**Kick-off: driverless line-feeding train**

The logistics hall of a car plant wants to stop moving parts racks by hand truck. It needs a magnetic-tape tugger AGV that tows a train of four carts and hands racks over at docking stations on its left. We expect to build 40 trains a year. This is a mid-priced product: cost matters, but so does a full shift without trouble.

**Work**
- Each cart takes 820 kg, carrier and rack included.
- 1 m/s on a dry, level indoor floor.
- 8 hours on one charge at an average of 700 W. The charging bay is 48 V.
- Every coupling takes a pull of 5,000 N.
- The train stops within 10 mm of a station's mark.

**Room**
- 90-degree corners of 2.5 m radius. People walk beside the route, so 180 mm, a leg's width, must stay free between carts there.
- Waiting bay 14 m long; train no wider than 1.7 m on the straight.
- Tractor no heavier than 800 kg, for our lifting gear.

**Plant equipment, fixed**
- Carriers measure 1,240 mm across the train and 1,630 mm along it. Their castors, on 680 x 1,040 mm, hang 255 mm below the underside.
- Near the trailing edge the underside has two pockets, 198 mm apart, 30 mm wide and 23 mm deep.
- Station rollers are driven, stand 293 mm above the floor and begin within 150 mm of the cart's side. The cart must bring a carrier onto them within 10 s.

**Safety**
- ISO 3691-4. The train must stop for a person standing or lying in its path.

**Our shop**
- We weld, machine and fit. There is no money for press tools, moulds or casting patterns, and large cut sheets have to be deburred by hand.

The designer's answer:

### What a full train asks of one tractor

I estimate 200 kg for an empty cart and 670 kg for the tractor. The carts then weigh 4 x (820 + 200) = 4,080 kg and the whole train 4,750 kg. At 2% rolling resistance it needs 4,750 x 9.81 x 0.02 = 930 N. Starting at 0.15 m/s² adds 710 N, so the drive wheel must push with 1,640 N.

### Choices that shape the train

| Question | Chosen | Alternative, and why it loses |
|---|---|---|
| Traction | One driven, steered wheel ahead of two fixed ones | Two driven wheels steering by speed need two full gear trains, and uneven grip turns the tractor |
| Cart steering | All four wheels, rear opposite to front | Front wheels only: see below |
| Cart frame | E shape, open to the left | A closed platform at 293 mm blocks the castors, which hang to 38 mm above the floor |
| Handover | One carriage with two dogs | Driven rollers need 32 rollers linked on each cart |
| Battery | Lead-acid, 230 kg | A pack 150 kg lighter takes about 35 kg off the drive wheel |

### Grip before power

A 1.5 kW, 3,000 rpm motor drives through 133:17 and 85:17, or 39.1:1. With the 250 mm wheel that gives 1.00 m/s. Steady towing needs 930 x 0.125 = 116 N m of the 175 N m rated; starting needs 205 of the 350 N m peak.

Grip is tighter. Two ballast blocks of 16 kg sit ahead of the wheel, and about 330 kg should stay on it while the train speeds up. That asks for a friction of 1,640 / (330 x 9.81) = 0.51. More ballast would help, but it eats into the 800 kg limit.

The wheel is a deep cup, so its tyre is centred over the outer of two taper roller bearings.

### Turning the wheel under load

The gear case hangs from a toothed turntable on a crossed roller bearing, with the cables passing through its middle. Scrubbing a 90 mm tyre on the spot takes about 0.7 x 3,800 N x 0.09 / 4 = 60 N m. A 1.27 N m motor through 250:1 gives 317 N m before losses.

Both pinions mesh with the turntable, so their bores and the bearing's seat are cut in one set-up. That deck is bolted in, because welding would pull it. The wheel's load presses it up against five cleats.

### Carts that follow through a corner

On a long bend, front steering alone lowers the square of the path radius by 1.69² + 0.90² - 0.09² = 3.66 m² at each cart. The hitch starts with 5.9 m², so the second cart has no circle left. With all wheels steered the loss is 0.90² + 0.845² - 0.935² = 0.65 m², and all four carts still have a path to follow.

The drawbar turns a lever under the front beam. Track rods turn the front knuckles; two relay rods, two bell cranks and a long rod under the spine turn the rear ones the other way. Pegs stop the lever at 31 degrees.

### The price of an open side

The pull enters and leaves at the cart's middle but has to go round through the spine on the right. At 5,000 N, the front beam bends at the spine's face with 5,000 x 0.565 = 2,825 N m. An 80 x 110 x 5 tube takes this at about 65 MPa, where S235 yields at 235. The rear coupling's 12 mm web is worse: 5,000 N x 48 mm over a 100 x 12 section gives 100 MPa.

### Passing a carrier across

The carrier lies on two rails of 16 rollers, with 4 mm of play to a guide strip on each side. A chain moves the carriage 800 mm, which brings at least 600 mm of the carrier over the station. Rolling at 3% takes 240 N; the gearmotor's 20 N m on a 46.6 mm sprocket radius gives 429 N.

At the end of the stroke the dogs' rollers drop into notches and the dogs sink to 287 mm, under the carrier, so that the station can draw it away. A sprung bolt locks the carriage while the train runs.

Between its sprocket covers the chain would run bare on top of the arm. A carriage moves only at a station that has released it, but that doesn't keep fingers off, so two bent halves of 2 mm sheet cover the run. The plate that pulls the carriage passes between them with 1 mm of play on each side. At its full 6 mm it would need a slot of 8 mm, which lets a fingertip in. Above the chain it is therefore milled to 2 mm, and the slot is 4 mm wide, its top 6.5 mm above the chain; ISO 13857 asks for 2 mm. The slip clutch's 858 N bend the thin part with 858 x 16.4 / 833 = 17 MPa.

### Seeing a person on the floor

A level scan at slot height, 246 mm, passes over a lying body 200 mm high. A wedge therefore tips the scanner down by 3 degrees: the plane is under 200 mm from 0.9 m on and at 115 mm at 2.5 m. Braking at 0.45 m/s² takes 1.1 m, or about 1.3 m with delays.

Nearer than 0.9 m, only the sprung bumper band finds such a body. Its 333 mm of travel stop the train from √(2 x 0.45 x 0.333) = 0.55 m/s, before delays. Bends and the first metre after each start are therefore driven at 0.3 m/s, which takes 0.10 m plus delays.

The band is only 0.69 m wide, though, and the carts 1.51 m: a body lying beside the tractor, in the first cart's path, is found by nothing. A low safety scanner on each flank must watch that strip and hold the train; where the two fit, and what they cost, has to be worked out.

### Making 40 trains a year

| Pieces | Material | Process, and what it asks of the shape |
|---|---|---|
| Chassis plates, towers, deck | S235, 10 and 12 mm | Laser cut to flat outlines and welded; the deck is milled and screwed in |
| Shell, doors, guards | DC01, 2 mm | Laser cut and bent or rolled; simple bends |
| Cart beams, end tubes, button posts | S235 tube | Sawn and drilled; square ends |
| Front wall, spine, arm, carriage | S235, 5 mm | Laser cut and bent; open sections |
| Levers, lugs, cranks | S235 | Laser cut; kingpin lugs reamed in line after welding |
| Gear case and cover | 6061-T6 | Milled; the case's bearing seats bored from its open side |
| Axle gear, lay gear, layshaft, steering pinion | 16MnCr5 | Turned, hobbed, hardened and ground |
| Drive axle, turntable | 42CrMo4 | Turned; the turntable needs room for the hob to run out |
| Hubs, drive wheel | C45 | Turned; each hub's two bearing seats ground in one holding |
| Bumper band | Spring steel, 0.8 mm | Laser cut and rolled |

Motors, planetary gearbox, bearings, tyres, cart wheels, rods, profile rails, chain, battery and all controls but the output board are bought. Cut sheets are deburred by hand before coating.

### Power and cables

The 48 V, 160 Ah battery feeds a 100 A fuse and two contactors in series. The drives are screwed to the towers, which cool them. One line along the drawbars carries 48 V, 24 V, CAN, an interlock loop and the stop circuit's two channels, on 12 of its plugs' 16 poles. It lies over each bar in two ties, with slack between them for the steering.

The train is 12.5 m long, so the stop button on the tractor's panel is out of reach from most of it. Each cart therefore has one on either side, 650 mm above the floor, on a post on its front beam. All nine open the same circuit.

### Assembly and service

1. Weld and coat the chassis, then slide in the deck from the front.
2. Fit the rear wheels and the steering gearmotor.
3. Build the drive unit on the bench and lift it in from below.
4. Fit the electrics, shell, scanner and bumper; roll in the battery from the rear, bolt on the hitch and hang the hood.
5. Weld and coat each cart frame; bolt on its arm, stop buttons, yokes, linkage and transfer; cover the chain once the carriage is pinned to it; couple the cart.

The sloping panel, side door and rear hood open for service. Each coupling parts at one pin and one plug; at the tractor, the line's two ties must be cut as well.

### Check against the brief

| Target | Verdict |
|---|---|
| 820 kg a cart | Drive force is enough; a friction of 0.51 is to be tested on the real floor. With less grip the train must start more gently: 0.05 m/s² needs 0.36. The frame's strength under the load isn't shown; beams, legs and yokes have to be calculated |
| 1 m/s | Met only with a new tyre: 1.00 m/s at 3,000 rpm. A worn one falls short, so the motor must be cleared for a higher speed or the gearing changed |
| 8 h at 700 W, 48 V | Met only with a new battery: 5.6 kWh of the 6.1 that 80% discharge draws from 48 V x 160 Ah = 7.7 kWh. Aged to 80% of its capacity it gives 4.9 and misses; that takes about 185 Ah, or an earlier change of battery |
| A full shift without trouble | Not shown: needs an endurance run with the full train |
| 5,000 N couplings | To be tested: 100 MPa in the web, and the tow eye has only 4 mm of wall beside its bearing. Fatigue of the welds is to be worked out first |
| Stop within 10 mm | To be tested; play at the hitch pins alone adds up to 2.8 mm over four couplings |
| 2.5 m corner, 180 mm free | To be tested; estimated 200 mm |
| 14 m long, 1.7 m wide | Met: 12.5 m and 1.51 m |
| Tractor up to 800 kg | Met by estimate: about 670 kg |
| Plant's carriers | To be tested: they fit on paper, but the guide rollers at the open side leave only 2.5 mm at each end of the carrier. The dogs, 8 mm wide, reach 15 mm into the pockets |
| Station at 293 mm, 10 s | Met: 293 mm; 800 mm at 150 mm/s takes 5.3 s. The empty carriage's way home comes on top |
| ISO 3691-4 | Not met: a body lying beside the tractor goes unseen. The rest is to be tested, above all the first 0.9 m |
| Mid price | Not costed: material, hours and bought parts of one train must be added up before release |

These weak spots stay open:

- A U-turn of 2.5 m leaves only about 30 mm between carts, so it may be laid only where people are kept out. The plant has yet to say whether it needs one and can fence it off. On a full circle the last carts would touch, so no route may have one.
- On a 5% slope the train needs 3,260 N against a peak of 2,800 N, so it won't start. The brief's floor is level, so no route may have a ramp.
- The carts have no brakes, so one that breaks loose rolls on. The risk assessment must settle whether each needs a spring-applied brake.

The model that follows doesn't have the flank scanners yet. They keep someone from being hurt, so no train can be released until they are in.

design.py (build123d, millimetres) builds the pieces and their assembly, and ends with product, the parts list, where each made piece names the folder of its shop programs. Its other words: bodies: what moves as one, the first standing still; joins: how the copies of a body hold; joints: a tree, each at 0 in the pose drawn; stops: copies that meet at the end of a range; loops: pins that close a linkage; couples: gears, screws, belts and cables; followers: pushed along until they touch; rolls: how it runs on the floor; cables: drawn only; order: each copy with the way it comes from, and how far; show: about six seconds of the product at work; along: threaded on before the wire is fixed; carries: the load of its use; yearly: how many are made in a year; spec: the ratings, loads, sizes and flows of such a product; drives: what moves each axis; tools: tool points with their payload; tolerances: datums, sizes and fits that matter, by piece. Part 1 of 5:

FILE: design.py
"""Magnetic-tape tugger AGV with four E-frame carts. x to the vehicle's left, y rearward from the nose, z up."""
import math
from contextlib import contextmanager
from functools import cache

from build123d import *


# Body
HALF, LENGTH, ROOF = 350, 1290, 775
SKIRT_Z, FLOOR_Z, SLOT_Z, NOSE_Z, BROW_Z = 55, 235, 275, 325, 480
FRONT_Y, SKIRT_Y, SLOT_Y, HOOD_Y = 125, 165, 415, 954
SLOPE, BROW_R, REAR_R, CORNER_R = 35, 50, 200, 40
CREST_Y = (ROOF - BROW_Z) / math.tan(math.radians(SLOPE))
NOTCH_W, NOTCH_Z, NOTCH_R = 284, 170, 20
SKIN, PLATE, HEAVY, WALL, GAP = 2, 10, 12, 5, 2
INSIDE = HALF - PLATE
SHELL_SCREWS = [(side * 328, y) for side in (1, -1) for y in (470, 720, 970, 1220)]
EYE_X, EYE_Z = 262, 377

# Control panel: x across, s up the slope from the brow
PANEL = Plane((0, 0, BROW_Z), (1, 0, 0), (0, -math.sin(math.radians(SLOPE)), math.cos(math.radians(SLOPE))))
DOOR_HALF, DOOR_S = 340, (58, 468)
HINGE_X, HINGE_W, HINGE_H, HINGE_HOLE = 240, 48, 6, (14, 15)
SCREEN_S, SCREEN, SCREEN_CUT, SCREEN_HOLES = 319, (236, 168), (204, 146), (110, 60)
BUTTONS = [(x, s) for s in (357, 278) for x in (-248, -176)]
STOP_AT, SWITCH_AT, GRILLE_AT, LATCH_AT = (220, 360), (215, 280), (-188, 154), (45, 98)
SWITCH_LABEL, SWITCH_LABEL_S, KEYHOLE_X = (48, 18), 245, -32
GRILLE_D, GRILLE_PITCH, SOUNDER_EAR = 64, 8, 46
BUTTON_HOLE = 22.3  # IEC 60947-5-1
HATCH_Y, HATCH_Z, HATCH_LOCK = (380, 830), (405, 700), (415, 550)
BEACON_AT, BEACON_PCD, AERIAL_X, RADIO_Y, RADIO_SCREWS = (210, 520), 60, 62, 507, (-105, -21, 21, 105)
POCKET_Y, DOCK_EYE_AT = 680, (-125, 45)
SLEEVE, SLEEVE_AT, SPARE_HOLE = (280, 195), (658, 564), (-301, 136)
PANEL_SCREWS, ROOF_SCREWS = [(-313, 365), (-313, 312), (-12, 442), (12, 442)], [(side * 335, y) for side in (1, -1) for y in (670, 700)]  # anchor points for the harness

# Ribs and gas springs of the panel door and the hood, and the hood's handle
RIB_T, DOOR_RIB_X, HOOD_RIB_X, ROOF_BAR, ROOF_BAR_Y = 8, 279, 323, 20, (450, 922)
CROSS_RIB_S, CROSS_RIB_H = 119, 30  # leads the spring's push to the latch: the shut door's corners stay within 1 of the skin
HOOD_BAR, HOOD_BAR_WALL, HOOD_BAR_R, HOOD_BAR_Y, HOOD_BAR_VENT = 25, 2, 4, HOOD_Y + 26, 3  # a square tube between the ribs leads the spring's push to both hinges
STAY_L, STAY_STROKE, STAY_TUBE, STAY_W = 585, 250, 312, 20
# The hood weighs 28 N m shut and 34 half open, against 17 and 36 from its spring: it stays shut, and stays up from 36 degrees.
# The panel door weighs 15 N m at most, against 25: it rises by itself once it is unlatched.
HOOD_FORCE, DOOR_FORCE = 300, 150
DOOR_EAR, DOOR_STAY_FOOT, HOOD_EAR, HOOD_STAY_FOOT = (320, -32), (400, 305), (1045, 725), (1260, 378)
HANDLE_X, HANDLE_Z = (-60, 60), 400
STAY_BLOCK = (20, 30)
STAY_BLOCK_AT = (HOOD_RIB_X + (STAY_BLOCK[0] - RIB_T) / 2, HOOD_STAY_FOOT[0])

# Shelf, scanner and bumper
SHELF_Y, SHELF_HALF, SHELF_TOP = -7, 346, 122
POST, POST_H, POST_X, BACK_POST_X, POST_HOLE_Z = 20, 42, (-281, -94, 94, 281), (-220, 220), (88, 104)
CORD_X, CORD_Z, CORD_SWITCH_Y, CORD_HOLE = 222, 84, 62, 14
GUARD_HALF, GUARD_Y, GUARD_R, GUARD_SCREW_X, GUARD_SCREW_Z = 70, (12, -24), 110, 88, (210, 296)
# A wedge tips the scanner down: its plane leaves the slot 246 above the floor, is under 200 from 0.9 m on, and at 115 where the protective field ends
SCANNER_Z, SCANNER_TILT, SCANNER_SCREW_X = 133, 3, (-36, 36)
WEDGE, WEDGE_Z, WEDGE_SCREW_X, WEDGE_SINK = (100, 10, 40), 190, (-20, 20), 0.6
BAND_T, BAND_REACH, BAND_END, BAND_R, BAND_TURN = 0.8, -340, 145, 330, 50  # each flank turns so far, up to the flat that takes its cord
BAND_FREE = 40  # degrees that the nose is rolled further than its cords let it stand
SHELF_HOLE, WALL_HOLES = (300, 73), [(side * x, 214) for side in (1, -1) for x in (150, 265)]
BAND_SCREWS = [(y, z) for y in (65, 125) for z in (72, 104)]

# Chassis
STEER_Y, WELL_D = 500, 460
TOWER_X, TOWER_Y, TOWER_TOP, BULKHEAD_Y = 245, 292, 700, 780
DECK_Z, NOSE_BAR = 480, (580, 25, 50)
DECK_TOP = DECK_Z + HEAVY
CLEAT, CLEAT_HOLES, DECK_PLAY = (200, 30, 20), [(-70, 0), (70, 0)], 1  # the wheel's load presses the deck up against five cleats
CLEATS = [*(Location((side * (TOWER_X - CLEAT[1] / 2), y, DECK_TOP), (0, 0, 90)) for side in (1, -1) for y in (425, 665)), Location((20, BULKHEAD_Y - CLEAT[1] / 2, DECK_TOP))]
DECK_SCREWS = [tuple((cleat * Pos(hole)).position)[:2] for cleat in CLEATS for hole in CLEAT_HOLES]
SEAT_D, SEAT_PILOT, SEAT_SINK, GEARBOX_PILOT, ENCODER_PILOT = 210, 150, 1, 80, 76
TOWER_PORT, FAN_AT, CABLE_PORT = (500, 650), (-150, 700), 40
FLOOR_PORTS, CROSS_PORTS, FRONT_PORTS = [(0, 190), (295, 752), (-295, 752)], [(-130, 170), (130, 170)], [(0, 155), (-150, CORD_Z), (150, CORD_Z)]
BALLAST, BALLAST_AT = (120, 170, 100), (273, 260)  # keeps 330 kg on the drive wheel while the full train speeds up
REAR_Y, REAR_D, BLOCK_X, BLOCK = 1150, 200, 190, (50, 110)
BLOCK_SCREWS = [(x, y) for x in (-13, 13) for y in (-40, 40)]
REAR_GLAND, EARTH_AT, JAW = (105, 195), (325, 110), 4
HITCH_Y, DRAWBAR_Z, HITCH_BOLTS, HITCH_PIN = 1380, 160, [(x, z) for x in (-58, 58) for z in (110, 195)], 25
BATTERY, BATTERY_Y, TRAY_T, TRACK_X, TRACK_H = (580, 420, 420), 792, 3, 255, 35
TRACK_SCREWS = [(side * TRACK_X, y) for side in (1, -1) for y in (850, 1150)]
LOCK_SCREWS = [(x, 1250) for x in (-120, 120)]
BACKPLATE_Y, BACKPLATE_SCREWS, RAIL_Z, RAIL_SCREWS = 280, [(304, z) for z in (380, 540)], 470, (-190, 50)
BOARD, BOARD_AT, BOARD_HOLES, STANDOFF = (110, 80, 1.6), (155, 460), [(x, y) for x in (-50, 50) for y in (-35, 35)], 10
READER_SCREWS, READERS = [(x, 110) for x in (-60, 200)], {"RFID reader": 0, "Marker sensor": 150}
# Units on the towers: y, z of the middle, width, height, depth. The drives are reached by the panel door, the rest by the side door.
BAY_UNITS = {"Traction drive": (650, 625, 200, 150, 70), "Steering drive": (670, 630, 150, 100, 50)}
SIDE_UNITS = {"Contactor": (610, 490, 60, 70, 65), "Second contactor": (705, 490, 60, 70, 65), "Main fuse": (680, 580, 110, 36, 40),
              "Branch fuses": (490, 570, 70, 44, 36), "Battery plug": (690, 655, 80, 54, 28), "Converter": (630, 395, 160, 98, 38),
              "Precharge unit": (410, 520, 60, 36, 28), "Cart terminals": (470, 462, 50, 40, 30), "Cart contactor": (385, 575, 45, 50, 60)}

# Drive unit. In the gear case x points up from the wheel's axis and z outward from the case's inner face.
WHEEL_D, WHEEL_W, RIM_D, CASE_X = 250, 90, 210, 57
FAST, SLOW, SLEW = (1.5, 17, 133), (2, 17, 85), (3, 22, 110)  # module, pinion, wheel
LAY_X = SLOW[0] * (SLOW[1] + SLOW[2]) / 2
MOTOR_X = LAY_X + FAST[0] * (FAST[1] + FAST[2]) / 2
SLEW_CENTRES = SLEW[0] * (SLEW[1] + SLEW[2]) / 2
BACKLASH, PLANETARY = 0.05, 50  # backlash of each gear, in modules
CASE_H, CASE_WALL, CASE_TOP, COVER_T = 80, 20, 290, 20
CASE_SIDE = [(-98, 50, 20), (-25, 122, 20), (165, 122, 20), (CASE_TOP, 88, 6)]
CASE_ROOM = [(0, 91), (LAY_X, 105.5), (MOTOR_X, 40)]
COVER_SCREWS = [(x, side * y) for x, y in ((-87, 46), (-18, 109), (75, 113), (163, 110), (245, 82)) for side in (1, -1)]
CASE_DOWELS, TAPE_SCREWS = [(30, 110), (200, -98)], [(x, 25) for x in (5, 50)]
HANG_SCREWS = [(72, 0), (72, 72), (72, -72), (108, 25), (108, -25)]
HUB_D, HUB_PCD, WHEEL_PCD, MOTOR_PCD, BRAKE_PCD = 90, 112, 76, 130, 90
MOTOR_L, BRAKE_L, BRAKE_LEVER = 160, 42.8, 170
AXLE_TEETH, LAY_TEETH, FAST_TEETH, INPUT_TEETH = (23, 49), (22, 50), (57, 77), (56, 78)  # where they lie along z
AXLE_KEY, LAY_KEY, INPUT_KEY, KEY_RELIEF = (5, 37), (53, 78), (5, 30), 8
# Both large gears are pressed on: the fits alone carry about 250 and 450 N m, against peaks of 70 and 350; the keys back them up
LAY_SEAT, LAY_HUB, LAY_HOLE, AXLE_SEAT, GEAR_FIT, DRIFT_HOLE = 25, 52, 24, 32, 0.035, 40
PINION_H, ENCODER_TEETH, TABLE_TEETH, HANG_SEAT = 30, 16, 30, 11
COVER_TAP, MOTOR_TAP, DOWEL, DOWEL_DEPTH = 13, 16, 6, 12
TABLE_Z, TABLE_H, RING_SEAT = WHEEL_D / 2 + CASE_TOP, 55, 25
RING, RING_PCD = (160, 295, 35), (184, 270)
DOG_SCREWS, STOP_R, STOP_ANGLE, ENCODER_ANGLE, GEARBOX_PCD = [(0, -75), (0, -105)], 198, 13, 36, 100
TAPE_Y, TAPE_Z, TAPE_HOLES = -165, 30, (-70, 70)

# Carts, about the middle of each
CARTS, AXLE_Y, COUPLING_Y, DRAWBAR = 4, 845, 935, 900
SWING = (0, 0, 3, 9)
BEAM, BEAM_X, BEAM_Y, BEAM_Z = (80, 110), (-765, 626), 865, 220
BEAM_IN, CART_TOP = BEAM_Y - BEAM[0] / 2, BEAM_Z + BEAM[1]
SPINE_W, BELLY_Z, LID_Y, CATCHES = 200, 140, 770, [(y, 286) for y in (-500, 500)]
SPINE_X = BEAM_X[0] + SPINE_W / 2
LEG_W, LEG_X, LEG_Z, YOKE, YOKE_SCREW_Z = 60, 585, 60, (20, 70, 125), (75, 126, 166)
YOKE_SETBACK = 7  # the yoke's bar lies back in the leg, so that the knuckle's corners pass the lugs' fillet welds
YOKE_X, LEG_HALF, SHIM_T = LEG_X + (LEG_W - YOKE[0]) / 2 - YOKE_SETBACK, YOKE[1] / 2 + WALL, 1
KINGPIN_X, KINGPIN, KNUCKLE, KNUCKLE_H, CART_WHEEL_D = 645, 20, 40, 91, 200
EYE, EYE_H, LEVER_T, LEVER_Z, TOW_BEARING = 50, 30, 10, 148, (25, 42, 16, 20)  # GE 25 UK-2RS
# The lever's pins stand apart, so that the inner wheel turns further: 23 and 15 degrees in a bend of 2.5 m
TRACK_ARM, TRACK_PIN_X, RELAY_ARM, CRANK_ARM, ROD_Z = 90, 90, 180, 70, LEVER_Z - 8
CRANK_Y = AXLE_Y - 2 * RELAY_ARM
# Each crank's short arm stands square to the long rod, so that the rear axle steers as far as the front one, either way
CRANK_LEAN = math.asin(CRANK_ARM / CRANK_Y)
CRANK_PIN = (-CRANK_ARM * math.cos(CRANK_LEAN), -CRANK_ARM * math.sin(CRANK_LEAN))
LONG_ROD = [(SPINE_X - end * CRANK_PIN[0], end * (CRANK_Y + CRANK_PIN[1])) for end in (-1, 1)]
DRAWBAR_D, DRAWBAR_WALL, HITCH_SWING, COUPLING_SWING = 30, 4, (-102, 102), (-89, 89)
HEEL, HEEL_W, HEEL_PIN, HEEL_Y, CHEEK_H = 40, 47, 16, 48, 36  # the drawbar pitches on a cross pin ahead of its pivot
PITCHING = round(math.degrees(math.acos(HEEL / 2 / math.hypot(HEEL_Y - EYE / 2, EYE_H / 2)) - math.atan2(EYE_H / 2, HEEL_Y - EYE / 2)), 2)  # until its heel meets the hub
BUSHES = {25: (28, 11.5, 35, 1.5), 20: (23, 21.5, 30, 1.5), 16: (18, 17, 24, 1)}  # ISO 3547, by bore: outside, length, flange and its thickness
WEB_Y, WEB_HALF = COUPLING_Y - 40, 50  # the back of the jaw on each cart
# Two pegs stop the front lever. A U-turn of 2.5 m asks for 28 degrees; from 29.5 a switch in the peg makes the train creep and steer no tighter
PEG, PEG_REACH, LOCK = (40, 25), 115, 31
END_TUBE, GUIDE_X, SPIGOT = (90, 80, 70), 682, (30, 68, 50)
GUIDE_D = 95  # stands 1.5 proud of the guide strip, so that the carrier passes the strip's end
SPIGOT_AT = (BEAM_X[1] + WALL + SPIGOT[0] / 2, BEAM_Z + END_TUBE[2] / 2)
SPIGOT_SCREWS = [(SPIGOT_AT[0], SPIGOT_AT[1] + dz) for dz in (-13, 13)]
RAIL_Y, RAIL_T, ROLLER_D, ROLLER_Z = 771, 10, 36, 275
RAIL_BLOCK, RAIL_SCREWS_AT = (40, BEAM_IN - RAIL_Y - RAIL_T, 25), [(x, 242.5) for x in (-470, -120, 230, 575)]
ROLLERS = [(x, ROLLER_Z) for x in (*range(-470, 131, 100), *range(245, 606, 60))] + [(665, ROLLER_Z - 5), (720, ROLLER_Z - 20)]
RAIL_TABS, RAIL_TAB = (-415, 55, 450), (100, 20)
STRIP_X, STRIP_Z, STRIP_T, STRIP_SCREW_X, STRIP_HOLE_X = (-545, 620), 312, 6, (-510, 40, 585), (-476, 544)
PLUG_X, PLUG_Z, PLUG_HOLES, PLUG_GLAND = {-1: 230, 1: 100}, 277, (-65, 65), (-25, 92)  # front and rear
TIE, TIE_EYE, TIES_AT = (7.6, 1.6), 16, (210, 520)  # the line's two ties, so far ahead of the drawbar's pivot
TIE_RISE = (DRAWBAR_D + TIE_EYE) / 2 + TIE[1]
CART_EARTH = (530, -20)
# A stop button on either side, on a post on the front beam: clear of the carrier's way, and no further forward than the beam
BUTTON_POSTS, BUTTON_POST, BUTTON_H, BUTTON_BOX = {1: 600, -1: -665}, (20, 4, 380), 320, (66, 66, 45)  # x by side; half width, wall and height; the button above the beam; its box
SPINE_FACE = BEAM_X[0] + SPINE_W
ARM_X, ARM_HALF, ARM_Z = (SPINE_FACE + PLATE, 640), 90, (160, 260)
FLANGE_HALF, FLANGE_SCREWS, CAP_SCREWS = 160, [(y, z) for y in (-140, 140) for z in (170, 280)], [(y, z) for y in (-74, 74) for z in (174, 240)]
CONTROLLER_AT, CONTROLLER_EAR, SPINE_GLAND = (-330, 275), 40, (-45, 200)
CASTOR_X, CASTOR_D, CASTOR_HOLES = 350, 125, [(x, y) for x in (-40, 40) for y in (-52.5, 52.5)]
GUIDE_RAIL_X, GUIDE_RAIL_Z, GUIDE_RAIL_PITCH = (-545, 635), 200, 60
GUIDE_RAIL_HOLES = list(range(GUIDE_RAIL_X[0] + 20, GUIDE_RAIL_X[1], GUIDE_RAIL_PITCH))
GUIDE_RAIL_SCREWS = [*GUIDE_RAIL_HOLES[::2], GUIDE_RAIL_HOLES[-1]]
# The front slider guides; the rear one floats, and takes up what the bent arm and carriage stray
SLIDE_X, SLIDE_H, SLIDE_FLOAT, SLIDE_PITCH = (-535, -195), 30, 1, 80
SLIDE_SCREWS = list(range(SLIDE_X[0] + 10, SLIDE_X[1], SLIDE_PITCH))
CARRIAGE_X, CARRIAGE_TOP, TRANSFER, SLIDE_W = (-545, -185), 290, 800, 44
CHAIN_DOG_X, CHAIN_DOG_T, CHAIN_DOG_NECK = -365, 6, 2
# Two dogs stand up through the carriage, each on a lever whose roller runs on the arm. At the end of the stroke the rollers drop into the arm's notches,
# and the dogs sink under the carriage's top
DOG_X, DOG_Y, DOG_T, DOG_Z, DOG_BACK_Z = (-485, -455), 99, 8, (245, 308), 282
DOG_PIVOT, DOG_PIN, DOG_BLOCK, DOG_ROLLER_X, DOG_ROLLER_D = (-197, 268), (8, 10), 20, -255, 19
DOG_SLOT, DOG_NOTCH = (-495, -448, 12), (535, 592, 66, 223)  # the slot: its ends and width; the notch: its ends, inner edge and floor
DOG_ROLLER_AT = (DOG_ROLLER_X, ARM_Z[1] + DOG_ROLLER_D / 2)
TRAYS, TRAY_SCREW_Z = {"Arm tray": ((-545, 280), (-530, -480, -170, -120, -70, 235)), "Idler tray": ((420, 625), (545, 590))}, 171  # their ends, and their screws
STOP_PLATE, STOP_PLATE_SCREWS = (105, 296, 340, 6), [(y, 314) for y in (-80, 0, 80)]  # half width, bottom, top, thickness
CARRIER_EYES, SPINE_SCREWS, LID_HOLES = ([(side * y, z) for side in (1, -1)] for y, z in ((650, 296), (650, 236), (750, 317)))
BACK_SCREWS, CARRIAGE_SCREW, ARM_EAR = [(228, 255), (-32, 271), (8, 236)], (-433, 262), (40, 16)  # the ear: its size and its hole
END_SWITCHES = [(x, 238) for x in (CARRIAGE_X[0] + 13, CARRIAGE_X[1] + TRANSFER - 7)]  # they see the carriage's side at home and right out
SWITCH_NUT = (24, 28)  # behind the face of an M12 switch
BOLT_AT, BOLT_D, BOLT_STROKE, BOLT_EAR = (-230, 50), 16, 12, 20  # locks the carriage to the arm while the train runs
CHAIN_PITCH, SPROCKET_TEETH, SPROCKET_X, SPROCKET_Z = 12.7, 23, -480, 222  # ISO 606 08B
SPROCKET_R = CHAIN_PITCH / math.sin(math.pi / SPROCKET_TEETH) / 2
IDLER_X, TAKE_UP = SPROCKET_X + 82 * CHAIN_PITCH, 12
GEARMOTOR_SCREWS, IDLER_SCREWS = [(SPROCKET_X + x, y) for x in (-28, 28) for y in (-40, -64)], [(IDLER_X + x, -40) for x in (-22, 22)]
# A cover over each sprocket and its slot, and two halves over the chain's run between them. The halves leave a slot of 4 for the chain dog's neck: too narrow for a fingertip
COVER, COVER_FLANGE, COVER_HOLES = (130, 24, 21), 33, [(x, y) for x in (-55, 55) for y in (-26, 26)]
COVERS = [Location((SPROCKET_X + 2, 0, ARM_Z[1]), (0, 0, 180)), Location((IDLER_X + TAKE_UP / 2, 0, ARM_Z[1]))]
RUN = (SPROCKET_X + 3 + COVER[0] / 2, IDLER_X + TAKE_UP / 2 - 1 - COVER[0] / 2)
RUN_HALF, RUN_SLOT, RUN_HOLES = (RUN[1] - RUN[0]) / 2, 4, [(x, -26) for x in (-440, -147, 147, 440)]
RUN_COVERS = [Location((sum(RUN) / 2, 0, ARM_Z[1]), (0, 0, turn)) for turn in (0, 180)]

BEARING_FIT, SEAT_FIT, HUB_FIT = 0.012, 0.015, 0.025  # m5 journals, N7 seats in the case, P7 in the hubs and n6 on the drive axle

# ISO metric threads and heads
CLINCH = {4: 5.4, 5: 6.4, 6: 8.75}
PITCH = {3: 0.5, 4: 0.7, 5: 0.8, 6: 1, 8: 1.25, 10: 1.5, 12: 1.75, 16: 2, 20: 2.5}
CLEAR = {3: 3.4, 4: 4.5, 5: 5.5, 6: 6.6, 8: 9, 10: 11, 12: 13.5, 16: 17.5}
CAP_HEAD = {3: (5.5, 2.5), 4: (7, 3), 5: (8.5, 4), 6: (10, 5), 8: (13, 6), 10: (16, 8), 12: (18, 10)}
BUTTON_HEAD = {4: (7.6, 2.2, 2.5), 5: (9.5, 2.75, 3), 6: (10.5, 3.3, 4), 8: (14, 4.4, 5)}
SUNK_HEAD, SUNK = {5: (11.2, 3)}, 0.2  # a countersunk head lies so far under the face
HEXAGON = {4: (7, 2.8, 3.2, 5), 10: (16, 6.4, 8.4, 11.4), 12: (18, 7.5, 10.8, 14.4), 16: (24, 10, 14.8, 19.6), 20: (30, 12.5, 18, 24)}  # flats, bolt head, nut, nut with its collar
X, Y, Z = Vector(1, 0, 0), Vector(0, 1, 0), Vector(0, 0, 1)
FOOT = (Align.CENTER, Align.CENTER, Align.MIN)


# Sketches and features that many pieces share
def outline(corners):
    """A face through corners (u, v) or (u, v, radius)."""
    spans = []
    for before, corner, after in zip([corners[-1], *corners], corners, [*corners[1:], corners[0]]):
        p = Vector(*corner[:2])
        if len(corner) < 3 or not corner[2]:
            spans.append((p, None, p))
            continue
        a, b = (Vector(*before[:2]) - p).normalized(), (Vector(*after[:2]) - p).normalized()
        half, r = math.acos(a.dot(b)) / 2, corner[2]
        spans.append((p + a * (r / math.tan(half)), p + (a + b).normalized() * (r / math.sin(half) - r), p + b * (r / math.tan(half))))
    edges = []
    for (start, mid, end), (onward, _, _) in zip(spans, [*spans[1:], spans[0]]):
        edges += [Edge.make_three_point_arc(start, mid, end)] if mid else []
        edges += [Edge.make_line(end, onward)] if (onward - end).length > 1e-6 else []
    return Face(Wire(edges))


def window(u0, u1, v0, v1, r=0):
    return outline([(u0, v0, r), (u1, v0, r), (u1, v1, r), (u0, v1, r)])


def both_sides(corners):
    """Corners on one side, followed by their mirror images."""
    return [*corners, *[(-c[0], *c[1:]) for c in reversed(corners)]]


def folded(path, t):
    """The section of a bent sheet: one face follows the path, the metal lies to its left, radii are inside radii."""
    points = [Vector(*p[:2]) for p in path]
    ways = [(b - a).normalized() for a, b in zip(points, points[1:])]
    near, far = [], []
    for given, p, a, b in zip(path, points, [ways[0], *ways], [*ways, ways[-1]]):
        q, left = p + Z.cross(a + b) * (t / (1 + a.dot(b))), a.cross(b).Z > 0
        r = given[2] if len(given) > 2 else 0
        near.append((p.X, p.Y, r and r + t * left))
        far.append((q.X, q.Y, r and r + t * (not left)))
    return outline(near + far[::-1])


def prism(face, axis, start, end, mode=Mode.ADD):
    """Extrudes a face along x (it is drawn in y, z), y (in x, z) or z (in x, y)."""
    plane, way = {"x": (Plane.YZ, X), "y": (Plane.XZ, Y), "z": (Plane.XY, Z)}[axis]
    extrude(Location(way * start) * (plane * face), amount=end - start, dir=way, mode=mode)


def block(x0, x1, y0, y1, z0, z1, r=0, mode=Mode.ADD):
    prism(window(x0, x1, y0, y1, r), "z", z0, z1, mode)


def rounds(d, points, axis, start, end, mode=Mode.ADD):
    """Cylinders along an axis, at points drawn as for prism."""
    way = {"x": X, "y": Y, "z": Z}[axis]
    spots = [{"x": (start, u, v), "y": (u, start, v), "z": (u, v, start)}[axis] for u, v in points]
    with Locations(*[Plane(spot, z_dir=way * (end - start)) for spot in spots]):
        Cylinder(d / 2, abs(end - start), align=FOOT, mode=mode)


def holes(d, points, axis, start, end):
    rounds(d, points, axis, start, end, Mode.SUBTRACT)


def blind_taps(d, points, axis, face, depth):
    """Tapped holes from a face, depth signed along the axis; the core hole runs three pitches further."""
    holes(d, points, axis, face, face + depth)
    holes(round(d - PITCH[d], 1), points, axis, face, face + depth + math.copysign(3 * PITCH[d], depth))


def circle(pcd, count, start=0, centre=(0, 0)):
    return [(centre[0] + pcd / 2 * math.cos(a), centre[1] + pcd / 2 * math.sin(a)) for a in (math.radians(start + 360 * k / count) for k in range(count))]


def turned(start, outside, inside=(), edge=0.5):
    """The half section of a turned piece. Steps are (diameter, z where it ends); outer corners get a lead-in chamfer."""
    def side(steps, out):
        points, z = [], start
        for k, (d, end) in enumerate(steps):
            for other, at, way in ((k - 1, z, 1), (k + 1, end, -1)):
                drop = out * (d - steps[other][0]) / 2 if 0 <= other < len(steps) else edge
                c = min(edge, drop) if d else 0
                points += [(d / 2 - out * c, at), (d / 2, at + way * c)][::way] if c > 0 else [(d / 2, at)]
            z = end
        return points
    points = side(outside, 1) + side(inside or [(0, outside[-1][1])], -1)[::-1]
    return Plane.XZ * outline([p for p, q in zip(points, [points[-1], *points]) if math.dist(p, q) > 1e-6])


def spin(points, mode=Mode.ADD):
    revolve(Plane.XZ * outline(points), Axis.Z, mode=mode)


def hexagon(flats):
    return outline(circle(flats / math.cos(math.pi / 6), 6))


def involute(module, teeth):
    """A 20 degree spur gear as a hob cuts it, with a tooth on +x."""
    pitch, angle = module * teeth / 2, math.radians(20)
    base, root, tip = pitch * math.cos(angle), pitch - 1.25 * module, pitch + module
    low = max(base, pitch - 0.9 * module)
    inv = lambda a: math.tan(a) - a
    half = lambda r: (math.pi / 2 - BACKLASH) / teeth + inv(angle) - inv(math.acos(min(base / r, 1)))
    point = lambda r, a: Vector(r * math.cos(a), r * math.sin(a))
    toe = min(half(low) + 0.17 * module / root, math.pi / teeth - 0.08 * module / root)
    flank = [(root, toe), *([(root + 0.25 * module, half(low))] if low > root + 0.4 * module else []), *((r, half(r)) for r in (low, (low + tip) / 2, tip))]
    edges = []
    for k in range(teeth):
        a = 2 * math.pi * k / teeth
        for side in (-1, 1):
            points = [point(r, a + side * h) for r, h in flank]
            edges += [Edge.make_line(p, q) for p, q in zip(points[:-3], points[1:])] + [Edge.make_three_point_arc(*points[-3:])]
        edges.append(Edge.make_three_point_arc(point(tip, a - half(tip)), point(tip, a), point(tip, a + half(tip))))
        edges.append(Edge.make_three_point_arc(point(root, a + toe), point(root, a + math.pi / teeth), point(root, a + 2 * math.pi / teeth - toe)))
    return Face(Wire(edges))


def tip_d(module, teeth):
    return module * (teeth + 2)


def cut_teeth(module, teeth, start, end):
    prism(Face(Wire.make_circle(tip_d(module, teeth) / 2 + 1), [involute(module, teeth).outer_wire()]), "z", start, end, Mode.SUBTRACT)


KEYS = {19: (6, 3.5, 2.8), 20: (6, 3.5, 2.8), 25: (8, 4, 3.3), 32: (10, 5, 3.3)}  # DIN 6885: width, depth in the shaft, depth in the hub


def keyway(bore, start, end, both=False):
    width, _, depth = KEYS[bore]
    block(-(bore / 2 + depth) * both, bore / 2 + depth, -width / 2, width / 2, start, end, mode=Mode.SUBTRACT)


def key_seat(d, start, end, both=False):
    width, depth, _ = KEYS[d]
    for side in (1, -1)[:1 + both]:
        prism(window(-width / 2, width / 2, start, end, width / 2), "x", side * (d / 2 - depth), side * d / 2, Mode.SUBTRACT)


def box_tube(u0, u1, v0, v1, wall, r):
    return Face(window(u0, u1, v0, v1, r).outer_wire(), [window(u0 + wall, u1 - wall, v0 + wall, v1 - wall, r - wall).outer_wire()])


def unit_screws(y, z, width, height, depth):
    return [(y - width / 2 - 8, z), (y + width / 2 + 8, z)]


def hinge_screws(line, side):
    return [(x + dx, line + side * HINGE_HOLE[1]) for x in (-HINGE_X, HINGE_X) for dx in (-HINGE_HOLE[0], HINGE_HOLE[0])]


def corners_of(half_u, half_v, centre=(0, 0)):
    return [(centre[0] + i * half_u, centre[1] + j * half_v) for i in (-1, 1) for j in (-1, 1)]


STEER_AT = (0, STEER_Y)
PINION_AT, HOME_AT = (0, STEER_Y + SLEW_CENTRES), (0, STEER_Y - 185)
ENCODER_AT = circle(2 * SLEW_CENTRES, 1, ENCODER_ANGLE, STEER_AT)[0]
STOP_POSTS = [circle(2 * STOP_R, 1, a, STEER_AT)[0] for a in (STOP_ANGLE, 180 - STOP_ANGLE)]
FRONT_POSTS = [(x, SHELF_Y + WALL + POST / 2) for x in POST_X]
BACK_POSTS = [(x, FRONT_Y - POST / 2) for x in BACK_POST_X]
CORD_SWITCH_SCREWS = [(side * CORD_X + dx, CORD_SWITCH_Y) for side in (1, -1) for dx in (-24, 24)]
REAR_SCREWS = [(side * BLOCK_X + x, REAR_Y + y) for side in (1, -1) for x, y in BLOCK_SCREWS]
FAN_SCREWS = corners_of(52.5, 52.5, FAN_AT)
BEACON_SCREWS = circle(BEACON_PCD, 3, 90, BEACON_AT)
DECK_BORES = [(STEER_AT, SEAT_PILOT), (PINION_AT, GEARBOX_PILOT), (ENCODER_AT, ENCODER_PILOT)]
BOLT_SCREWS = [(BOLT_AT[0] + side * BOLT_EAR, BOLT_AT[1]) for side in (1, -1)]
CONTROLLER_SCREWS = [(CONTROLLER_AT[0] + side * CONTROLLER_EAR, CONTROLLER_AT[1]) for side in (1, -1)]


# Chassis. Cut edges are deburred before coating.
def make_floor_plate():
    with BuildPart() as plate:
        prism(outline(both_sides([(INSIDE, FRONT_Y, CORNER_R), (INSIDE, LENGTH - HEAVY)])), "z", FLOOR_Z - HEAVY, FLOOR_Z)
        through = ("z", FLOOR_Z - HEAVY, FLOOR_Z)
        holes(WELL_D, [STEER_AT], *through)
        holes(CABLE_PORT, FLOOR_PORTS, *through)
        holes(CLEAR[12], REAR_SCREWS, *through)
        holes(CLEAR[6], SHELL_SCREWS, *through)
        holes(CLEAR[10], [STAY_BLOCK_AT], *through)
        holes(8, TRACK_SCREWS + LOCK_SCREWS, *through)
    return plate.part


def make_ballast_block():
    with BuildPart() as ballast:
        Box(*BALLAST, align=FOOT)
    return ballast.part


def make_skirt():
    front, back = STEER_Y - NOTCH_W / 2, STEER_Y + NOTCH_W / 2
    with BuildPart() as skirt:
        prism(outline([(SKIRT_Y, SKIRT_Z), (front, SKIRT_Z, PLATE), (front, NOTCH_Z, NOTCH_R), (back, NOTCH_Z, NOTCH_R), (back, SKIRT_Z, PLATE),
                       (LENGTH, SKIRT_Z), (LENGTH, FLOOR_Z), (SKIRT_Y, FLOOR_Z)]), "x", -PLATE / 2, PLATE / 2)
    return skirt.part


def make_front_wall():
    with BuildPart() as wall:
        prism(folded(both_sides([(-INSIDE, SKIRT_Y + 40), (-INSIDE, FRONT_Y, CORNER_R - WALL)]), WALL), "z", SKIRT_Z, FLOOR_Z - HEAVY)
        through = ("y", FRONT_Y, FRONT_Y + WALL)
        holes(5, [(side * GUARD_SCREW_X, GUARD_SCREW_Z[0]) for side in (1, -1)], *through)
        holes(CLEAR[5], [(x, WEDGE_Z) for x in WEDGE_SCREW_X] + [(x, z) for x in BACK_POST_X for z in POST_HOLE_Z], *through)
        holes(4, WALL_HOLES, *through)
        holes(20, FRONT_PORTS, *through)  # cable ways
    return wall.part


def make_rear_wall():
    with BuildPart() as wall:
        prism(window(-INSIDE, INSIDE, SKIRT_Z, FLOOR_Z), "y", LENGTH - HEAVY, LENGTH)
        holes(CLEAR[16], HITCH_BOLTS, "y", LENGTH - HEAVY, LENGTH)
        holes(20, [REAR_GLAND], "y", LENGTH - HEAVY, LENGTH)
        holes(6, [EARTH_AT], "y", LENGTH - HEAVY, LENGTH)
    return wall.part


def make_cross_member():
    with BuildPart() as member:
        through = ("y", BULKHEAD_Y, BULKHEAD_Y + PLATE)
        prism(window(-INSIDE, INSIDE, SKIRT_Z, FLOOR_Z - HEAVY), *through)
        holes(CABLE_PORT, CROSS_PORTS, *through)
        holes(6, READER_SCREWS, *through)
    return member.part


def tower(units, d, spot):
    """A side wall of the drive bay; its arm reaches forward to the nose bar, and it cools the units screwed to it."""
    bar, back, through = SKIN + NOSE_BAR[1], BULKHEAD_Y + PLATE, ("x", -PLATE / 2, PLATE / 2)
    with BuildPart() as wall:
        prism(outline([(340, FLOOR_Z), (back, FLOOR_Z), (back, TOWER_TOP), (470, TOWER_TOP, 20), (TOWER_Y - 4, 560, 10), (TOWER_Y - 4, 440, 20), (bar, EYE_Z + 25),
                       (bar, EYE_Z - 25), (340, 330, 20)]), *through)
        holes(d, [spot], *through)
        holes(5, BACKPLATE_SCREWS + [p for unit in units for p in unit_screws(*unit)], *through)
    return wall.part


def make_left_tower():
    return tower([BAY_UNITS["Traction drive"]], 6, DOOR_STAY_FOOT)


def make_right_tower():
    return tower([BAY_UNITS["Steering drive"], *SIDE_UNITS.values()], CABLE_PORT, TOWER_PORT)


def make_bulkhead():
    with BuildPart() as wall:
        through = ("y", BULKHEAD_Y, BULKHEAD_Y + PLATE)
        prism(window(-TOWER_X, TOWER_X, FLOOR_Z, TOWER_TOP), *through)
        prism(window(-150, 150, DECK_TOP + 60, TOWER_TOP - 50, 25), *through, Mode.SUBTRACT)
    return wall.part


def make_deck():
    """The bearing's seat and the three bores are cut in one set-up. The deck is bolted in, so that no weld pulls them."""
    with BuildPart() as deck:
        through = ("z", DECK_Z, DECK_TOP)
        prism(window(DECK_PLAY - TOWER_X, TOWER_X - DECK_PLAY, TOWER_Y, BULKHEAD_Y - DECK_PLAY, 20), *through)
        holes(10, DECK_SCREWS, *through)
        for centre, d in DECK_BORES:
            holes(d, [centre], *through)
        holes(SEAT_D + 2, [STEER_AT], "z", DECK_Z, DECK_Z + SEAT_SINK)
        holes(CLEAR[10], circle(RING_PCD[0], 12, 15, STEER_AT) + STOP_POSTS, *through)
        holes(6, circle(GEARBOX_PCD, 4, 45, PINION_AT), *through)
        holes(4, corners_of(36, 36, ENCODER_AT), *through)
        holes(12, [HOME_AT], *through)
        holes(112, [FAN_AT], *through)
        holes(4, FAN_SCREWS, *through)
    return deck.part


def make_deck_cleat():
    """All five are screwed to one flat jig plate while they are welded, along their tops and ends."""
    with BuildPart() as cleat:
        Box(*CLEAT, align=FOOT)
        holes(CLEAR[10], CLEAT_HOLES, "z", 0, CLEAT[2])
    return cleat.part


def make_nose_bar():
    with BuildPart() as bar:
        Box(*NOSE_BAR)
        holes(12, [(-EYE_X, 0), (EYE_X, 0)], "y", -NOSE_BAR[1] / 2, NOSE_BAR[1] / 2)
    return bar.part


def make_shelf_frame():
    with BuildPart() as frame:
        prism(folded(both_sides([(-SHELF_HALF, SKIRT_Y), (-SHELF_HALF, SHELF_Y, WALL)]), WALL), "z", SKIRT_Z, SHELF_TOP - SKIN)
        through = ("y", SHELF_Y, SHELF_Y + WALL)
        holes(CLEAR[5], [(x, z) for x in POST_X for z in POST_HOLE_Z], *through)
        holes(CORD_HOLE, [(x, CORD_Z) for x in (-CORD_X, 0, CORD_X)], *through)
        holes(8, [SHELF_HOLE], *through)
        holes(5, BAND_SCREWS, "x", -SHELF_HALF, SHELF_HALF)
    return frame.part


def make_shelf_floor():
    with BuildPart() as floor:
        prism(outline(both_sides([(SHELF_HALF - WALL, SHELF_Y + WALL, WALL), (SHELF_HALF - WALL, FRONT_Y)])), "z", SKIRT_Z, SKIRT_Z + WALL)
        holes(5, CORD_SWITCH_SCREWS, "z", SKIRT_Z, SKIRT_Z + WALL)
    return floor.part


def make_shelf_cover():
    with BuildPart() as cover:
        through = ("z", SHELF_TOP - SKIN, SHELF_TOP)
        prism(outline(both_sides([(SHELF_HALF, SHELF_Y, 2 * WALL), (SHELF_HALF, SKIRT_Y - 10)])), *through)
        prism(window(-INSIDE - 1, INSIDE + 1, FRONT_Y - 1, 2 * SKIRT_Y, CORNER_R + 1), *through, Mode.SUBTRACT)
        holes(CLEAR[5], FRONT_POSTS + BACK_POSTS, *through)
    return cover.part


def make_shelf_post():
    with BuildPart() as post:
        block(-POST / 2, POST / 2, -POST / 2, POST / 2, -POST_H, 0)
        holes(5, [(0, z - SHELF_TOP + SKIN) for z in POST_HOLE_Z], "y", -POST / 2, POST / 2)
        blind_taps(5, [(0, 0)], "z", 0, -8)
    return post.part


BAND_OUT, BAND_BEND = SHELF_HALF + BAND_T, math.radians(BAND_TURN)
BAND_APEX = BAND_REACH - (BAND_R + BAND_T) * (1 / math.sin(BAND_BEND) - 1)
BAND_CORNER = BAND_APEX + BAND_OUT / math.tan(BAND_BEND)


def cord_anchor(side):
    """The middle of a flat, on the band's outer face; its z points inward."""
    along = (BAND_OUT / math.sin(BAND_BEND) + (BAND_R + BAND_T) * (math.tan(BAND_BEND / 2) - 1 / math.tan(BAND_BEND))) / 2
    spot = (side * (BAND_OUT - along * math.sin(BAND_BEND)), BAND_CORNER - along * math.cos(BAND_BEND), CORD_Z)
    return Plane(spot, Z, (-side * math.cos(BAND_BEND), math.sin(BAND_BEND), 0)).location


def make_bumper_band():
    """Both edges are dressed round."""
    flank = [(-BAND_OUT, BAND_END), (-BAND_OUT, BAND_CORNER, BAND_R)]
    with BuildPart() as band:
        prism(folded([*flank, (0, BAND_APEX, BAND_R), *both_sides(flank)[2:]], BAND_T), "z", SKIRT_Z, SHELF_TOP)
        holes(CLEAR[5], BAND_SCREWS, "x", -HALF, HALF)
        with Locations(cord_anchor(1), cord_anchor(-1)):
            Cylinder(CLEAR[4] / 2, 4 * BAND_T, mode=Mode.SUBTRACT)
    return band.part


def guard(bottom, top, screw_z):
    """A bow round the scanner, with a flange on each side."""
    side = [(-GUARD_SCREW_X - 12, FRONT_Y - SKIN), (-GUARD_HALF, FRONT_Y - SKIN, SKIN), (-GUARD_HALF, GUARD_Y[0], SKIN)]
    with BuildPart() as bow:
        prism(folded([*side, (0, GUARD_Y[1], GUARD_R), *both_sides(side)[3:]], SKIN), "z", bottom, top)
        holes(CLEAR[5], [(side * GUARD_SCREW_X, screw_z) for side in (1, -1)], "y", FRONT_Y - SKIN, FRONT_Y)
    return bow.part


def make_lower_guard():
    centre = GUARD_Y[1] + (GUARD_R + SKIN) * math.hypot(GUARD_HALF, GUARD_Y[0] - GUARD_Y[1]) / GUARD_HALF
    with BuildPart() as bow:
        add(guard(SHELF_TOP + 4, FLOOR_Z - 3, GUARD_SCREW_Z[0]))
        prism(outline([(0, centre), (-34, -30), (34, -30)]), "z", 163, FLOOR_Z, Mode.SUBTRACT)  # shows the scanner's display
    return bow.part


def make_upper_guard():
    return guard(SLOT_Z - 7, NOSE_Z - 15, GUARD_SCREW_Z[1])


WEDGE_FACE = Location((0, -WEDGE[1], 0), (SCANNER_TILT, 0, 0))


def wedge_seats(sunk=0):
    """The screws that hold the scanner stand square to the wedge's sloping face, with their heads in its back."""
    return [WEDGE_FACE * Plane((x, WEDGE[1] - sunk, 0), X, Y).location for x in SCANNER_SCREW_X]


def make_scanner_wedge():
    width, t, height = WEDGE
    rise = height / 2 * math.tan(math.radians(SCANNER_TILT))
    with BuildPart() as wedge:
        prism(outline([(0, -height / 2), (0, height / 2), (-t - rise, height / 2), (rise - t, -height / 2)]), "x", -width / 2, width / 2)
        holes(5, [(x, 0) for x in WEDGE_SCREW_X], "y", 0, -t - rise)
        with Locations(*wedge_seats()):
            CounterSinkHole(CLEAR[5] / 2, SUNK_HEAD[5][0] / 2 + WEDGE_SINK, t + rise, 90)
    return wedge.part


def make_hitch_plate():
    with BuildPart() as plate:
        prism(window(-82, 82, 86, 219, 10), "y", LENGTH, LENGTH + HEAVY)
        holes(CLEAR[16], HITCH_BOLTS, "y", LENGTH, LENGTH + HEAVY)
    return plate.part


def jaw_lug(root):
    with BuildPart() as lug:
        prism(outline(both_sides([(35, root), (35, 35, 35)])), "z", 0, HEAVY)
        holes(HITCH_PIN + 0.5, [(0, 0)], "z", 0, HEAVY)
    return lug.part


def make_hitch_lug():
    return jaw_lug(LENGTH + HEAVY - HITCH_Y)


LUG_Z = (DRAWBAR_Z - EYE_H / 2 - JAW - HEAVY, DRAWBAR_Z + EYE_H / 2 + JAW)
LINCH_Z, PIN_NOSE, PIN_HEAD = -66.5, (12, -93, -74), (36, 10)  # the nose: its tip's diameter, and its two ends


def make_hitch_pin():
    """Its tapered nose draws the eye into line; a ring in its head is the grip."""
    (tip, low, full), r, head, top = PIN_NOSE, (HITCH_PIN - 0.1) / 2, PIN_HEAD[0] / 2, PIN_HEAD[1]
    with BuildPart() as pin:
        spin([(0, low), (tip / 2, low), (r, full), (r, 0), (head - 1, 0), (head, 1), (head, top - 1), (head - 1, top), (0, top)])
        blind_taps(12, [(0, 0)], "z", top, -24)
        holes(6.2, [(0, LINCH_Z)], "x", -HITCH_PIN, HITCH_PIN)
    return pin.part


def make_battery_tray():
    half = BATTERY[0] / 2 + TRAY_T + 2
    with BuildPart() as tray:
        prism(folded(both_sides([(-half, FLOOR_Z + 70), (-half, FLOOR_Z, TRAY_T)]), TRAY_T), "y", BATTERY_Y + 8, LENGTH - 15)
        holes(CLEAR[8], TRACK_SCREWS + LOCK_SCREWS, "z", FLOOR_Z, FLOOR_Z + TRAY_T)
        for side in (1, -1):
            block(side * BLOCK_X - 28, side * BLOCK_X + 28, REAR_Y - 55, REAR_Y + 55, FLOOR_Z, FLOOR_Z + TRAY_T, 6, Mode.SUBTRACT)
    return tray.part


def make_lock_bar():
    y, z = BATTERY_Y + BATTERY[1] + 1, FLOOR_Z + TRAY_T
    with BuildPart() as bar:
        prism(folded([(y, z + 90), (y, z, WALL), (y + 58, z)], WALL), "x", -200, 200)
        holes(CLEAR[8], LOCK_SCREWS, "z", z, z + WALL)
    return bar.part

def make_backplate():
    with BuildPart() as plate:
        prism(folded(both_sides([(-TOWER_X, BACKPLATE_Y + 36), (-TOWER_X, BACKPLATE_Y, SKIN)]), SKIN), "z", 360, 560)
        for side in (1, -1):  # the flanges pass the deck
            block(side * TOWER_X - 6, side * TOWER_X + 6, TOWER_Y - 2, TOWER_Y + 30, DECK_Z - 10, DECK_TOP + 10, mode=Mode.SUBTRACT)
        holes(CLEAR[5], BACKPLATE_SCREWS, "x", -TOWER_X, TOWER_X)
        through = ("y", BACKPLATE_Y, BACKPLATE_Y + SKIN)
        holes(CLINCH[5], [(x, RAIL_Z) for x in RAIL_SCREWS], *through)
        holes(4.2, [(BOARD_AT[0] + x, BOARD_AT[1] + z) for x, z in BOARD_HOLES], *through)
    return plate.part


def make_output_board():
    with BuildPart() as board:
        Box(*BOARD, align=FOOT)
        holes(3.2, BOARD_HOLES, "z", 0, BOARD[2])
    return board.part


def make_reader_bracket():
    y = BULKHEAD_Y + PLATE
    with BuildPart() as bracket:
        prism(folded([(y, 125), (y, 62, 4), (y + 100, 62)], TRAY_T), "x", -80, 220)
        holes(CLEAR[6], READER_SCREWS, "y", y, y + TRAY_T)
        holes(CLEAR[5], [(x + dx, y + 55) for x in READERS.values() for dx in (-25, 25)], "z", 62, 62 + TRAY_T)
        holes(14, [(x, y + 80) for x in READERS.values()], "z", 62, 62 + TRAY_T)
    return bracket.part


# Shell
def side_panel(side):
    back, lip = LENGTH + SKIN, FLOOR_Z + 2 * SKIN
    with BuildPart() as panel:
        prism(outline([(0, NOSE_Z, 2 * SKIN), (SKIRT_Y + 3, NOSE_Z), (SKIRT_Y + 3, SLOT_Z), (SLOT_Y, SLOT_Z), (SLOT_Y, lip), (back, lip), (back, ROOF, REAR_R),
                       (CREST_Y, ROOF, BROW_R), (0, BROW_Z, BROW_R)]), "x", side * (HALF - SKIN), side * HALF)
        foot = [(side * (HALF - 34), FLOOR_Z), (side * HALF, FLOOR_Z, SKIN), (side * HALF, lip + 1)]
        prism(folded(foot[::side], SKIN), "y", SLOT_Y, SHELL_SCREWS[-1][1] + 20)
        holes(CLINCH[6], [p for p in SHELL_SCREWS if p[0] * side > 0], "z", FLOOR_Z, FLOOR_Z + SKIN)
        if side < 0:
            prism(window(*HATCH_Y, *HATCH_Z, 3), "x", -HALF, SKIN - HALF, Mode.SUBTRACT)
    return panel.part


def make_left_panel():
    return side_panel(1)


def make_right_panel():
    return side_panel(-1)


def make_top_skin():
    half = HALF - SKIN
    with BuildPart() as skin:
        prism(folded([(HOOD_Y - 1, ROOF), (CREST_Y, ROOF, BROW_R - SKIN), (0, BROW_Z, BROW_R - SKIN), (0, NOSE_Z, SKIN), (SKIRT_Y + 3, NOSE_Z)], SKIN), "x", -half, half)
        extrude(PANEL * window(-DOOR_HALF, DOOR_HALF, *DOOR_S, 3), amount=SKIN, dir=-PANEL.z_dir, mode=Mode.SUBTRACT)
        with Locations(*[PANEL * Pos(p) for p in hinge_screws(DOOR_S[1] - 1, 1)]):
            Hole(CLINCH[5] / 2, SKIN)
        roof = ("z", ROOF - SKIN, ROOF)
        holes(CLINCH[5], hinge_screws(HOOD_Y, -1) + BEACON_SCREWS, *roof)
        holes(CLINCH[4], ROOF_SCREWS, *roof)
        holes(16, [BEACON_AT], *roof)
        holes(CLEAR[4], [(x, RADIO_Y) for x in RADIO_SCREWS], *roof)
        holes(8, [(-AERIAL_X, RADIO_Y), (AERIAL_X, RADIO_Y)], *roof)
        holes(14, [(-EYE_X, EYE_Z), (EYE_X, EYE_Z)], "y", 0, SKIN)
        holes(CLEAR[4], [(DOCK_EYE_AT[0] + dx, DOCK_EYE_AT[1]) for dx in (-14, 14)], "z", NOSE_Z, NOSE_Z + SKIN)
        holes(8, [(DOCK_EYE_AT[0], DOCK_EYE_AT[1] + 25)], "z", NOSE_Z, NOSE_Z + SKIN)
    return skin.part


def make_collar():
    with BuildPart() as collar:
        prism(folded(both_sides([(-HALF, SKIRT_Y + 3), (-HALF, FRONT_Y, CORNER_R - SKIN)]), SKIN), "z", SLOT_Z, NOSE_Z)
        holes(CLINCH[5], [(side * GUARD_SCREW_X, GUARD_SCREW_Z[1]) for side in (1, -1)], "y", FRONT_Y, FRONT_Y + SKIN)
    return collar.part


SLOT_END = (HALF - SKIN, SLOT_Y - SKIN)
SLOT_APEX = (SLOT_END[0] - SLOT_END[1] + FRONT_Y + SKIN, FRONT_Y + SKIN)


def make_slot_wall():
    """Runs back at 45 degrees on each side, clear of the scanner's 270 degree fan."""
    with BuildPart() as wall:
        prism(folded(both_sides([SLOT_END, (*SLOT_APEX, SKIN)])[::-1], SKIN), "z", FLOOR_Z, SLOT_Z + SKIN)
    return wall.part


def make_slot_roof():
    with BuildPart() as roof:
        prism(outline([(SLOT_APEX[0] + 5, SLOT_APEX[1] + 5), (SLOT_APEX[0] + 5, SLOT_APEX[1]), (SLOT_END[0], SLOT_APEX[1], CORNER_R - SKIN), SLOT_END]), "z", -SKIN / 2, SKIN / 2)
    return roof.part


def make_door_ledge():
    with BuildPart() as ledge:
        prism(folded(both_sides([(130, -24), (130, SKIN, SKIN)]), SKIN), "y", -14, 14)
    return ledge.part


SOUNDER_STUDS = [(GRILLE_AT[0] + dx, GRILLE_AT[1]) for dx in (-SOUNDER_EAR, SOUNDER_EAR)]


def make_panel_door():
    with BuildPart() as door:
        through = ("z", -SKIN, 0)
        prism(window(GAP - DOOR_HALF, DOOR_HALF - GAP, DOOR_S[0] + GAP, DOOR_S[1] - GAP, 2), *through)
        prism(window(-SCREEN_CUT[0] / 2, SCREEN_CUT[0] / 2, SCREEN_S - SCREEN_CUT[1] / 2, SCREEN_S + SCREEN_CUT[1] / 2, 1), *through, Mode.SUBTRACT)
        holes(CLEAR[4], corners_of(*SCREEN_HOLES, (0, SCREEN_S)), *through)
        holes(BUTTON_HOLE, [*BUTTONS, STOP_AT, SWITCH_AT, LATCH_AT], *through)
        holes(CLINCH[5], hinge_screws(DOOR_S[1] - 1, -1), *through)
        holes(CLINCH[4], PANEL_SCREWS, *through)
        holes(20, [SPARE_HOLE], *through)
        holes(4, SOUNDER_STUDS, *through)
        for row in range(-3, 4):
            s, half = GRILLE_AT[1] + row * GRILLE_PITCH, round(math.sqrt((GRILLE_D / 2) ** 2 - (row * GRILLE_PITCH) ** 2))
            prism(window(GRILLE_AT[0] - half, GRILLE_AT[0] + half, s - 2, s + 2, 2), *through, Mode.SUBTRACT)
    return door.part


def make_battery_hood():
    with BuildPart() as hood:
        prism(folded([(LENGTH + SKIN, FLOOR_Z - 12), (LENGTH + SKIN, ROOF, REAR_R - SKIN), (HOOD_Y + 1, ROOF)], SKIN), "x", SKIN + GAP - HALF, HALF - SKIN - GAP)
        holes(CLINCH[5], hinge_screws(HOOD_Y, 1), "z", ROOF - SKIN, ROOF)
        holes(CLEAR[6], [(x, HANDLE_Z) for x in HANDLE_X], "y", LENGTH, LENGTH + SKIN)
    return hood.part


def make_roof_bar():
    with BuildPart() as bar:
        block(SKIN - HALF, HALF - SKIN, -ROOF_BAR / 2, ROOF_BAR / 2, -ROOF_BAR, 0)
    return bar.part


def make_door_rib():
    (s, depth), low, high = DOOR_EAR, DOOR_S[0] + 22, DOOR_S[1] - 28
    with BuildPart() as rib:
        prism(outline([(low, -SKIN), (low, -14, 4), (s - 33, -26), (s - 15, depth - 14, 10), (s + 15, depth - 14, 10), (s + 33, -26), (high, -14, 4), (high, -SKIN)]), "x", -RIB_T / 2, RIB_T / 2)
        holes(6, [DOOR_EAR], "x", -RIB_T / 2, RIB_T / 2)
    return rib.part


def make_cross_rib():
    half, through = DOOR_RIB_X - RIB_T / 2, ("y", -RIB_T / 2, RIB_T / 2)
    with BuildPart() as rib:
        prism(outline(both_sides([(half, 0), (half, -14), (half - 30, -CROSS_RIB_H, 20)])), *through)
        prism(window(GRILLE_AT[0] - 25, GRILLE_AT[0] + 25, -20, 20, 5), *through, Mode.SUBTRACT)  # bridges the sounder's rim
    return rib.part


def make_hood_rib():
    (y, z), top, deep, rim = HOOD_EAR, ROOF - SKIN, 25, 4
    nose = [(HOOD_BAR_Y - rim, top), (HOOD_BAR_Y - rim, top - HOOD_BAR - rim, rim)]  # closes the bar's end
    with BuildPart() as rib:
        prism(outline([*nose, (y - 17, z - 17, 10), (y + 17, z - 17, 10), (y + 30, top - deep), (LENGTH - deep, top - deep, REAR_R - SKIN - deep),
                       (LENGTH - deep, 400, 8), (LENGTH, 400), (LENGTH, top, REAR_R - SKIN)]), "x", -RIB_T / 2, RIB_T / 2)
        holes(6, [HOOD_EAR], "x", -RIB_T / 2, RIB_T / 2)
    return rib.part


def make_hood_bar():
    half = HOOD_RIB_X - RIB_T / 2
    with BuildPart() as bar:
        prism(box_tube(0, HOOD_BAR, -HOOD_BAR, 0, HOOD_BAR_WALL, HOOD_BAR_R), "x", -half, half)
        holes(HOOD_BAR_VENT, [(0, HOOD_BAR / 2)], "z", -HOOD_BAR, HOOD_BAR_WALL - HOOD_BAR)
    return bar.part


def make_stay_block():
    height = HOOD_STAY_FOOT[1] - FLOOR_Z
    with BuildPart() as post:
        Box(*STAY_BLOCK, height + 15, align=FOOT)
        holes(6, [(0, height)], "x", -STAY_BLOCK[0] / 2, STAY_BLOCK[0] / 2)
        blind_taps(10, [(0, 0)], "z", 0, 16)
    return post.part


def make_side_door():
    with BuildPart() as door:
        prism(window(HATCH_Y[0] + GAP, HATCH_Y[1] - 8, HATCH_Z[0] + GAP, HATCH_Z[1] - GAP, 2), "x", -HALF, SKIN - HALF)
        holes(BUTTON_HOLE, [HATCH_LOCK], "x", -HALF, SKIN - HALF)
    return door.part


# Drive unit. The case is packed with grease for life, and its joints are closed with flange sealant.
def case_outline():
    return outline([(x, -y, r) for x, y, r in CASE_SIDE] + CASE_SIDE[::-1])


def case_room(less=0):
    """The room round the three gear centres."""
    touch = []
    for (x0, r0), (x1, r1) in zip(CASE_ROOM, CASE_ROOM[1:]):
        a = math.acos((r0 - r1) / (x1 - x0))
        touch += [Vector(x + (r - less) * math.cos(a), (r - less) * math.sin(a)) for x, r in ((x0, r0), (x1, r1))]
    flip = lambda p: Vector(p.X, -p.Y)
    (x0, r0), (x1, r1), (x2, r2) = CASE_ROOM
    side = Vector(x1, r1 - less)
    edges = [Edge.make_three_point_arc(flip(touch[0]), (x0 - r0 + less, 0), touch[0]), Edge.make_three_point_arc(touch[3], (x2 + r2 - less, 0), flip(touch[3]))]
    for f in (lambda p: p, flip):
        edges += [Edge.make_line(f(touch[0]), f(touch[1])), Edge.make_three_point_arc(f(touch[1]), f(side), f(touch[2])), Edge.make_line(f(touch[2]), f(touch[3]))]
    return Face(Wire(edges))


# Bores: x, diameter, from, to
CASE_BORES = [(0, HUB_D, CASE_WALL, 0), (LAY_X, 47 - SEAT_FIT, CASE_WALL, 6), (LAY_X, DRIFT_HOLE, 6, 0), (MOTOR_X, 62 - SEAT_FIT, CASE_WALL, 6), (MOTOR_X, 56, 6, 4)]
MOTOR_PILOT = (MOTOR_X, 95, 0, 4)
COVER_BORES = [(LAY_X, 47 - SEAT_FIT, 0, 14.3), (LAY_X, 40, 14.3, 16), (MOTOR_X, 40 - SEAT_FIT, 0, 12.3), (MOTOR_X, 34, 12.3, 14)]
MOTOR_SCREWS = circle(MOTOR_PCD, 4, 45, (MOTOR_X, 0))
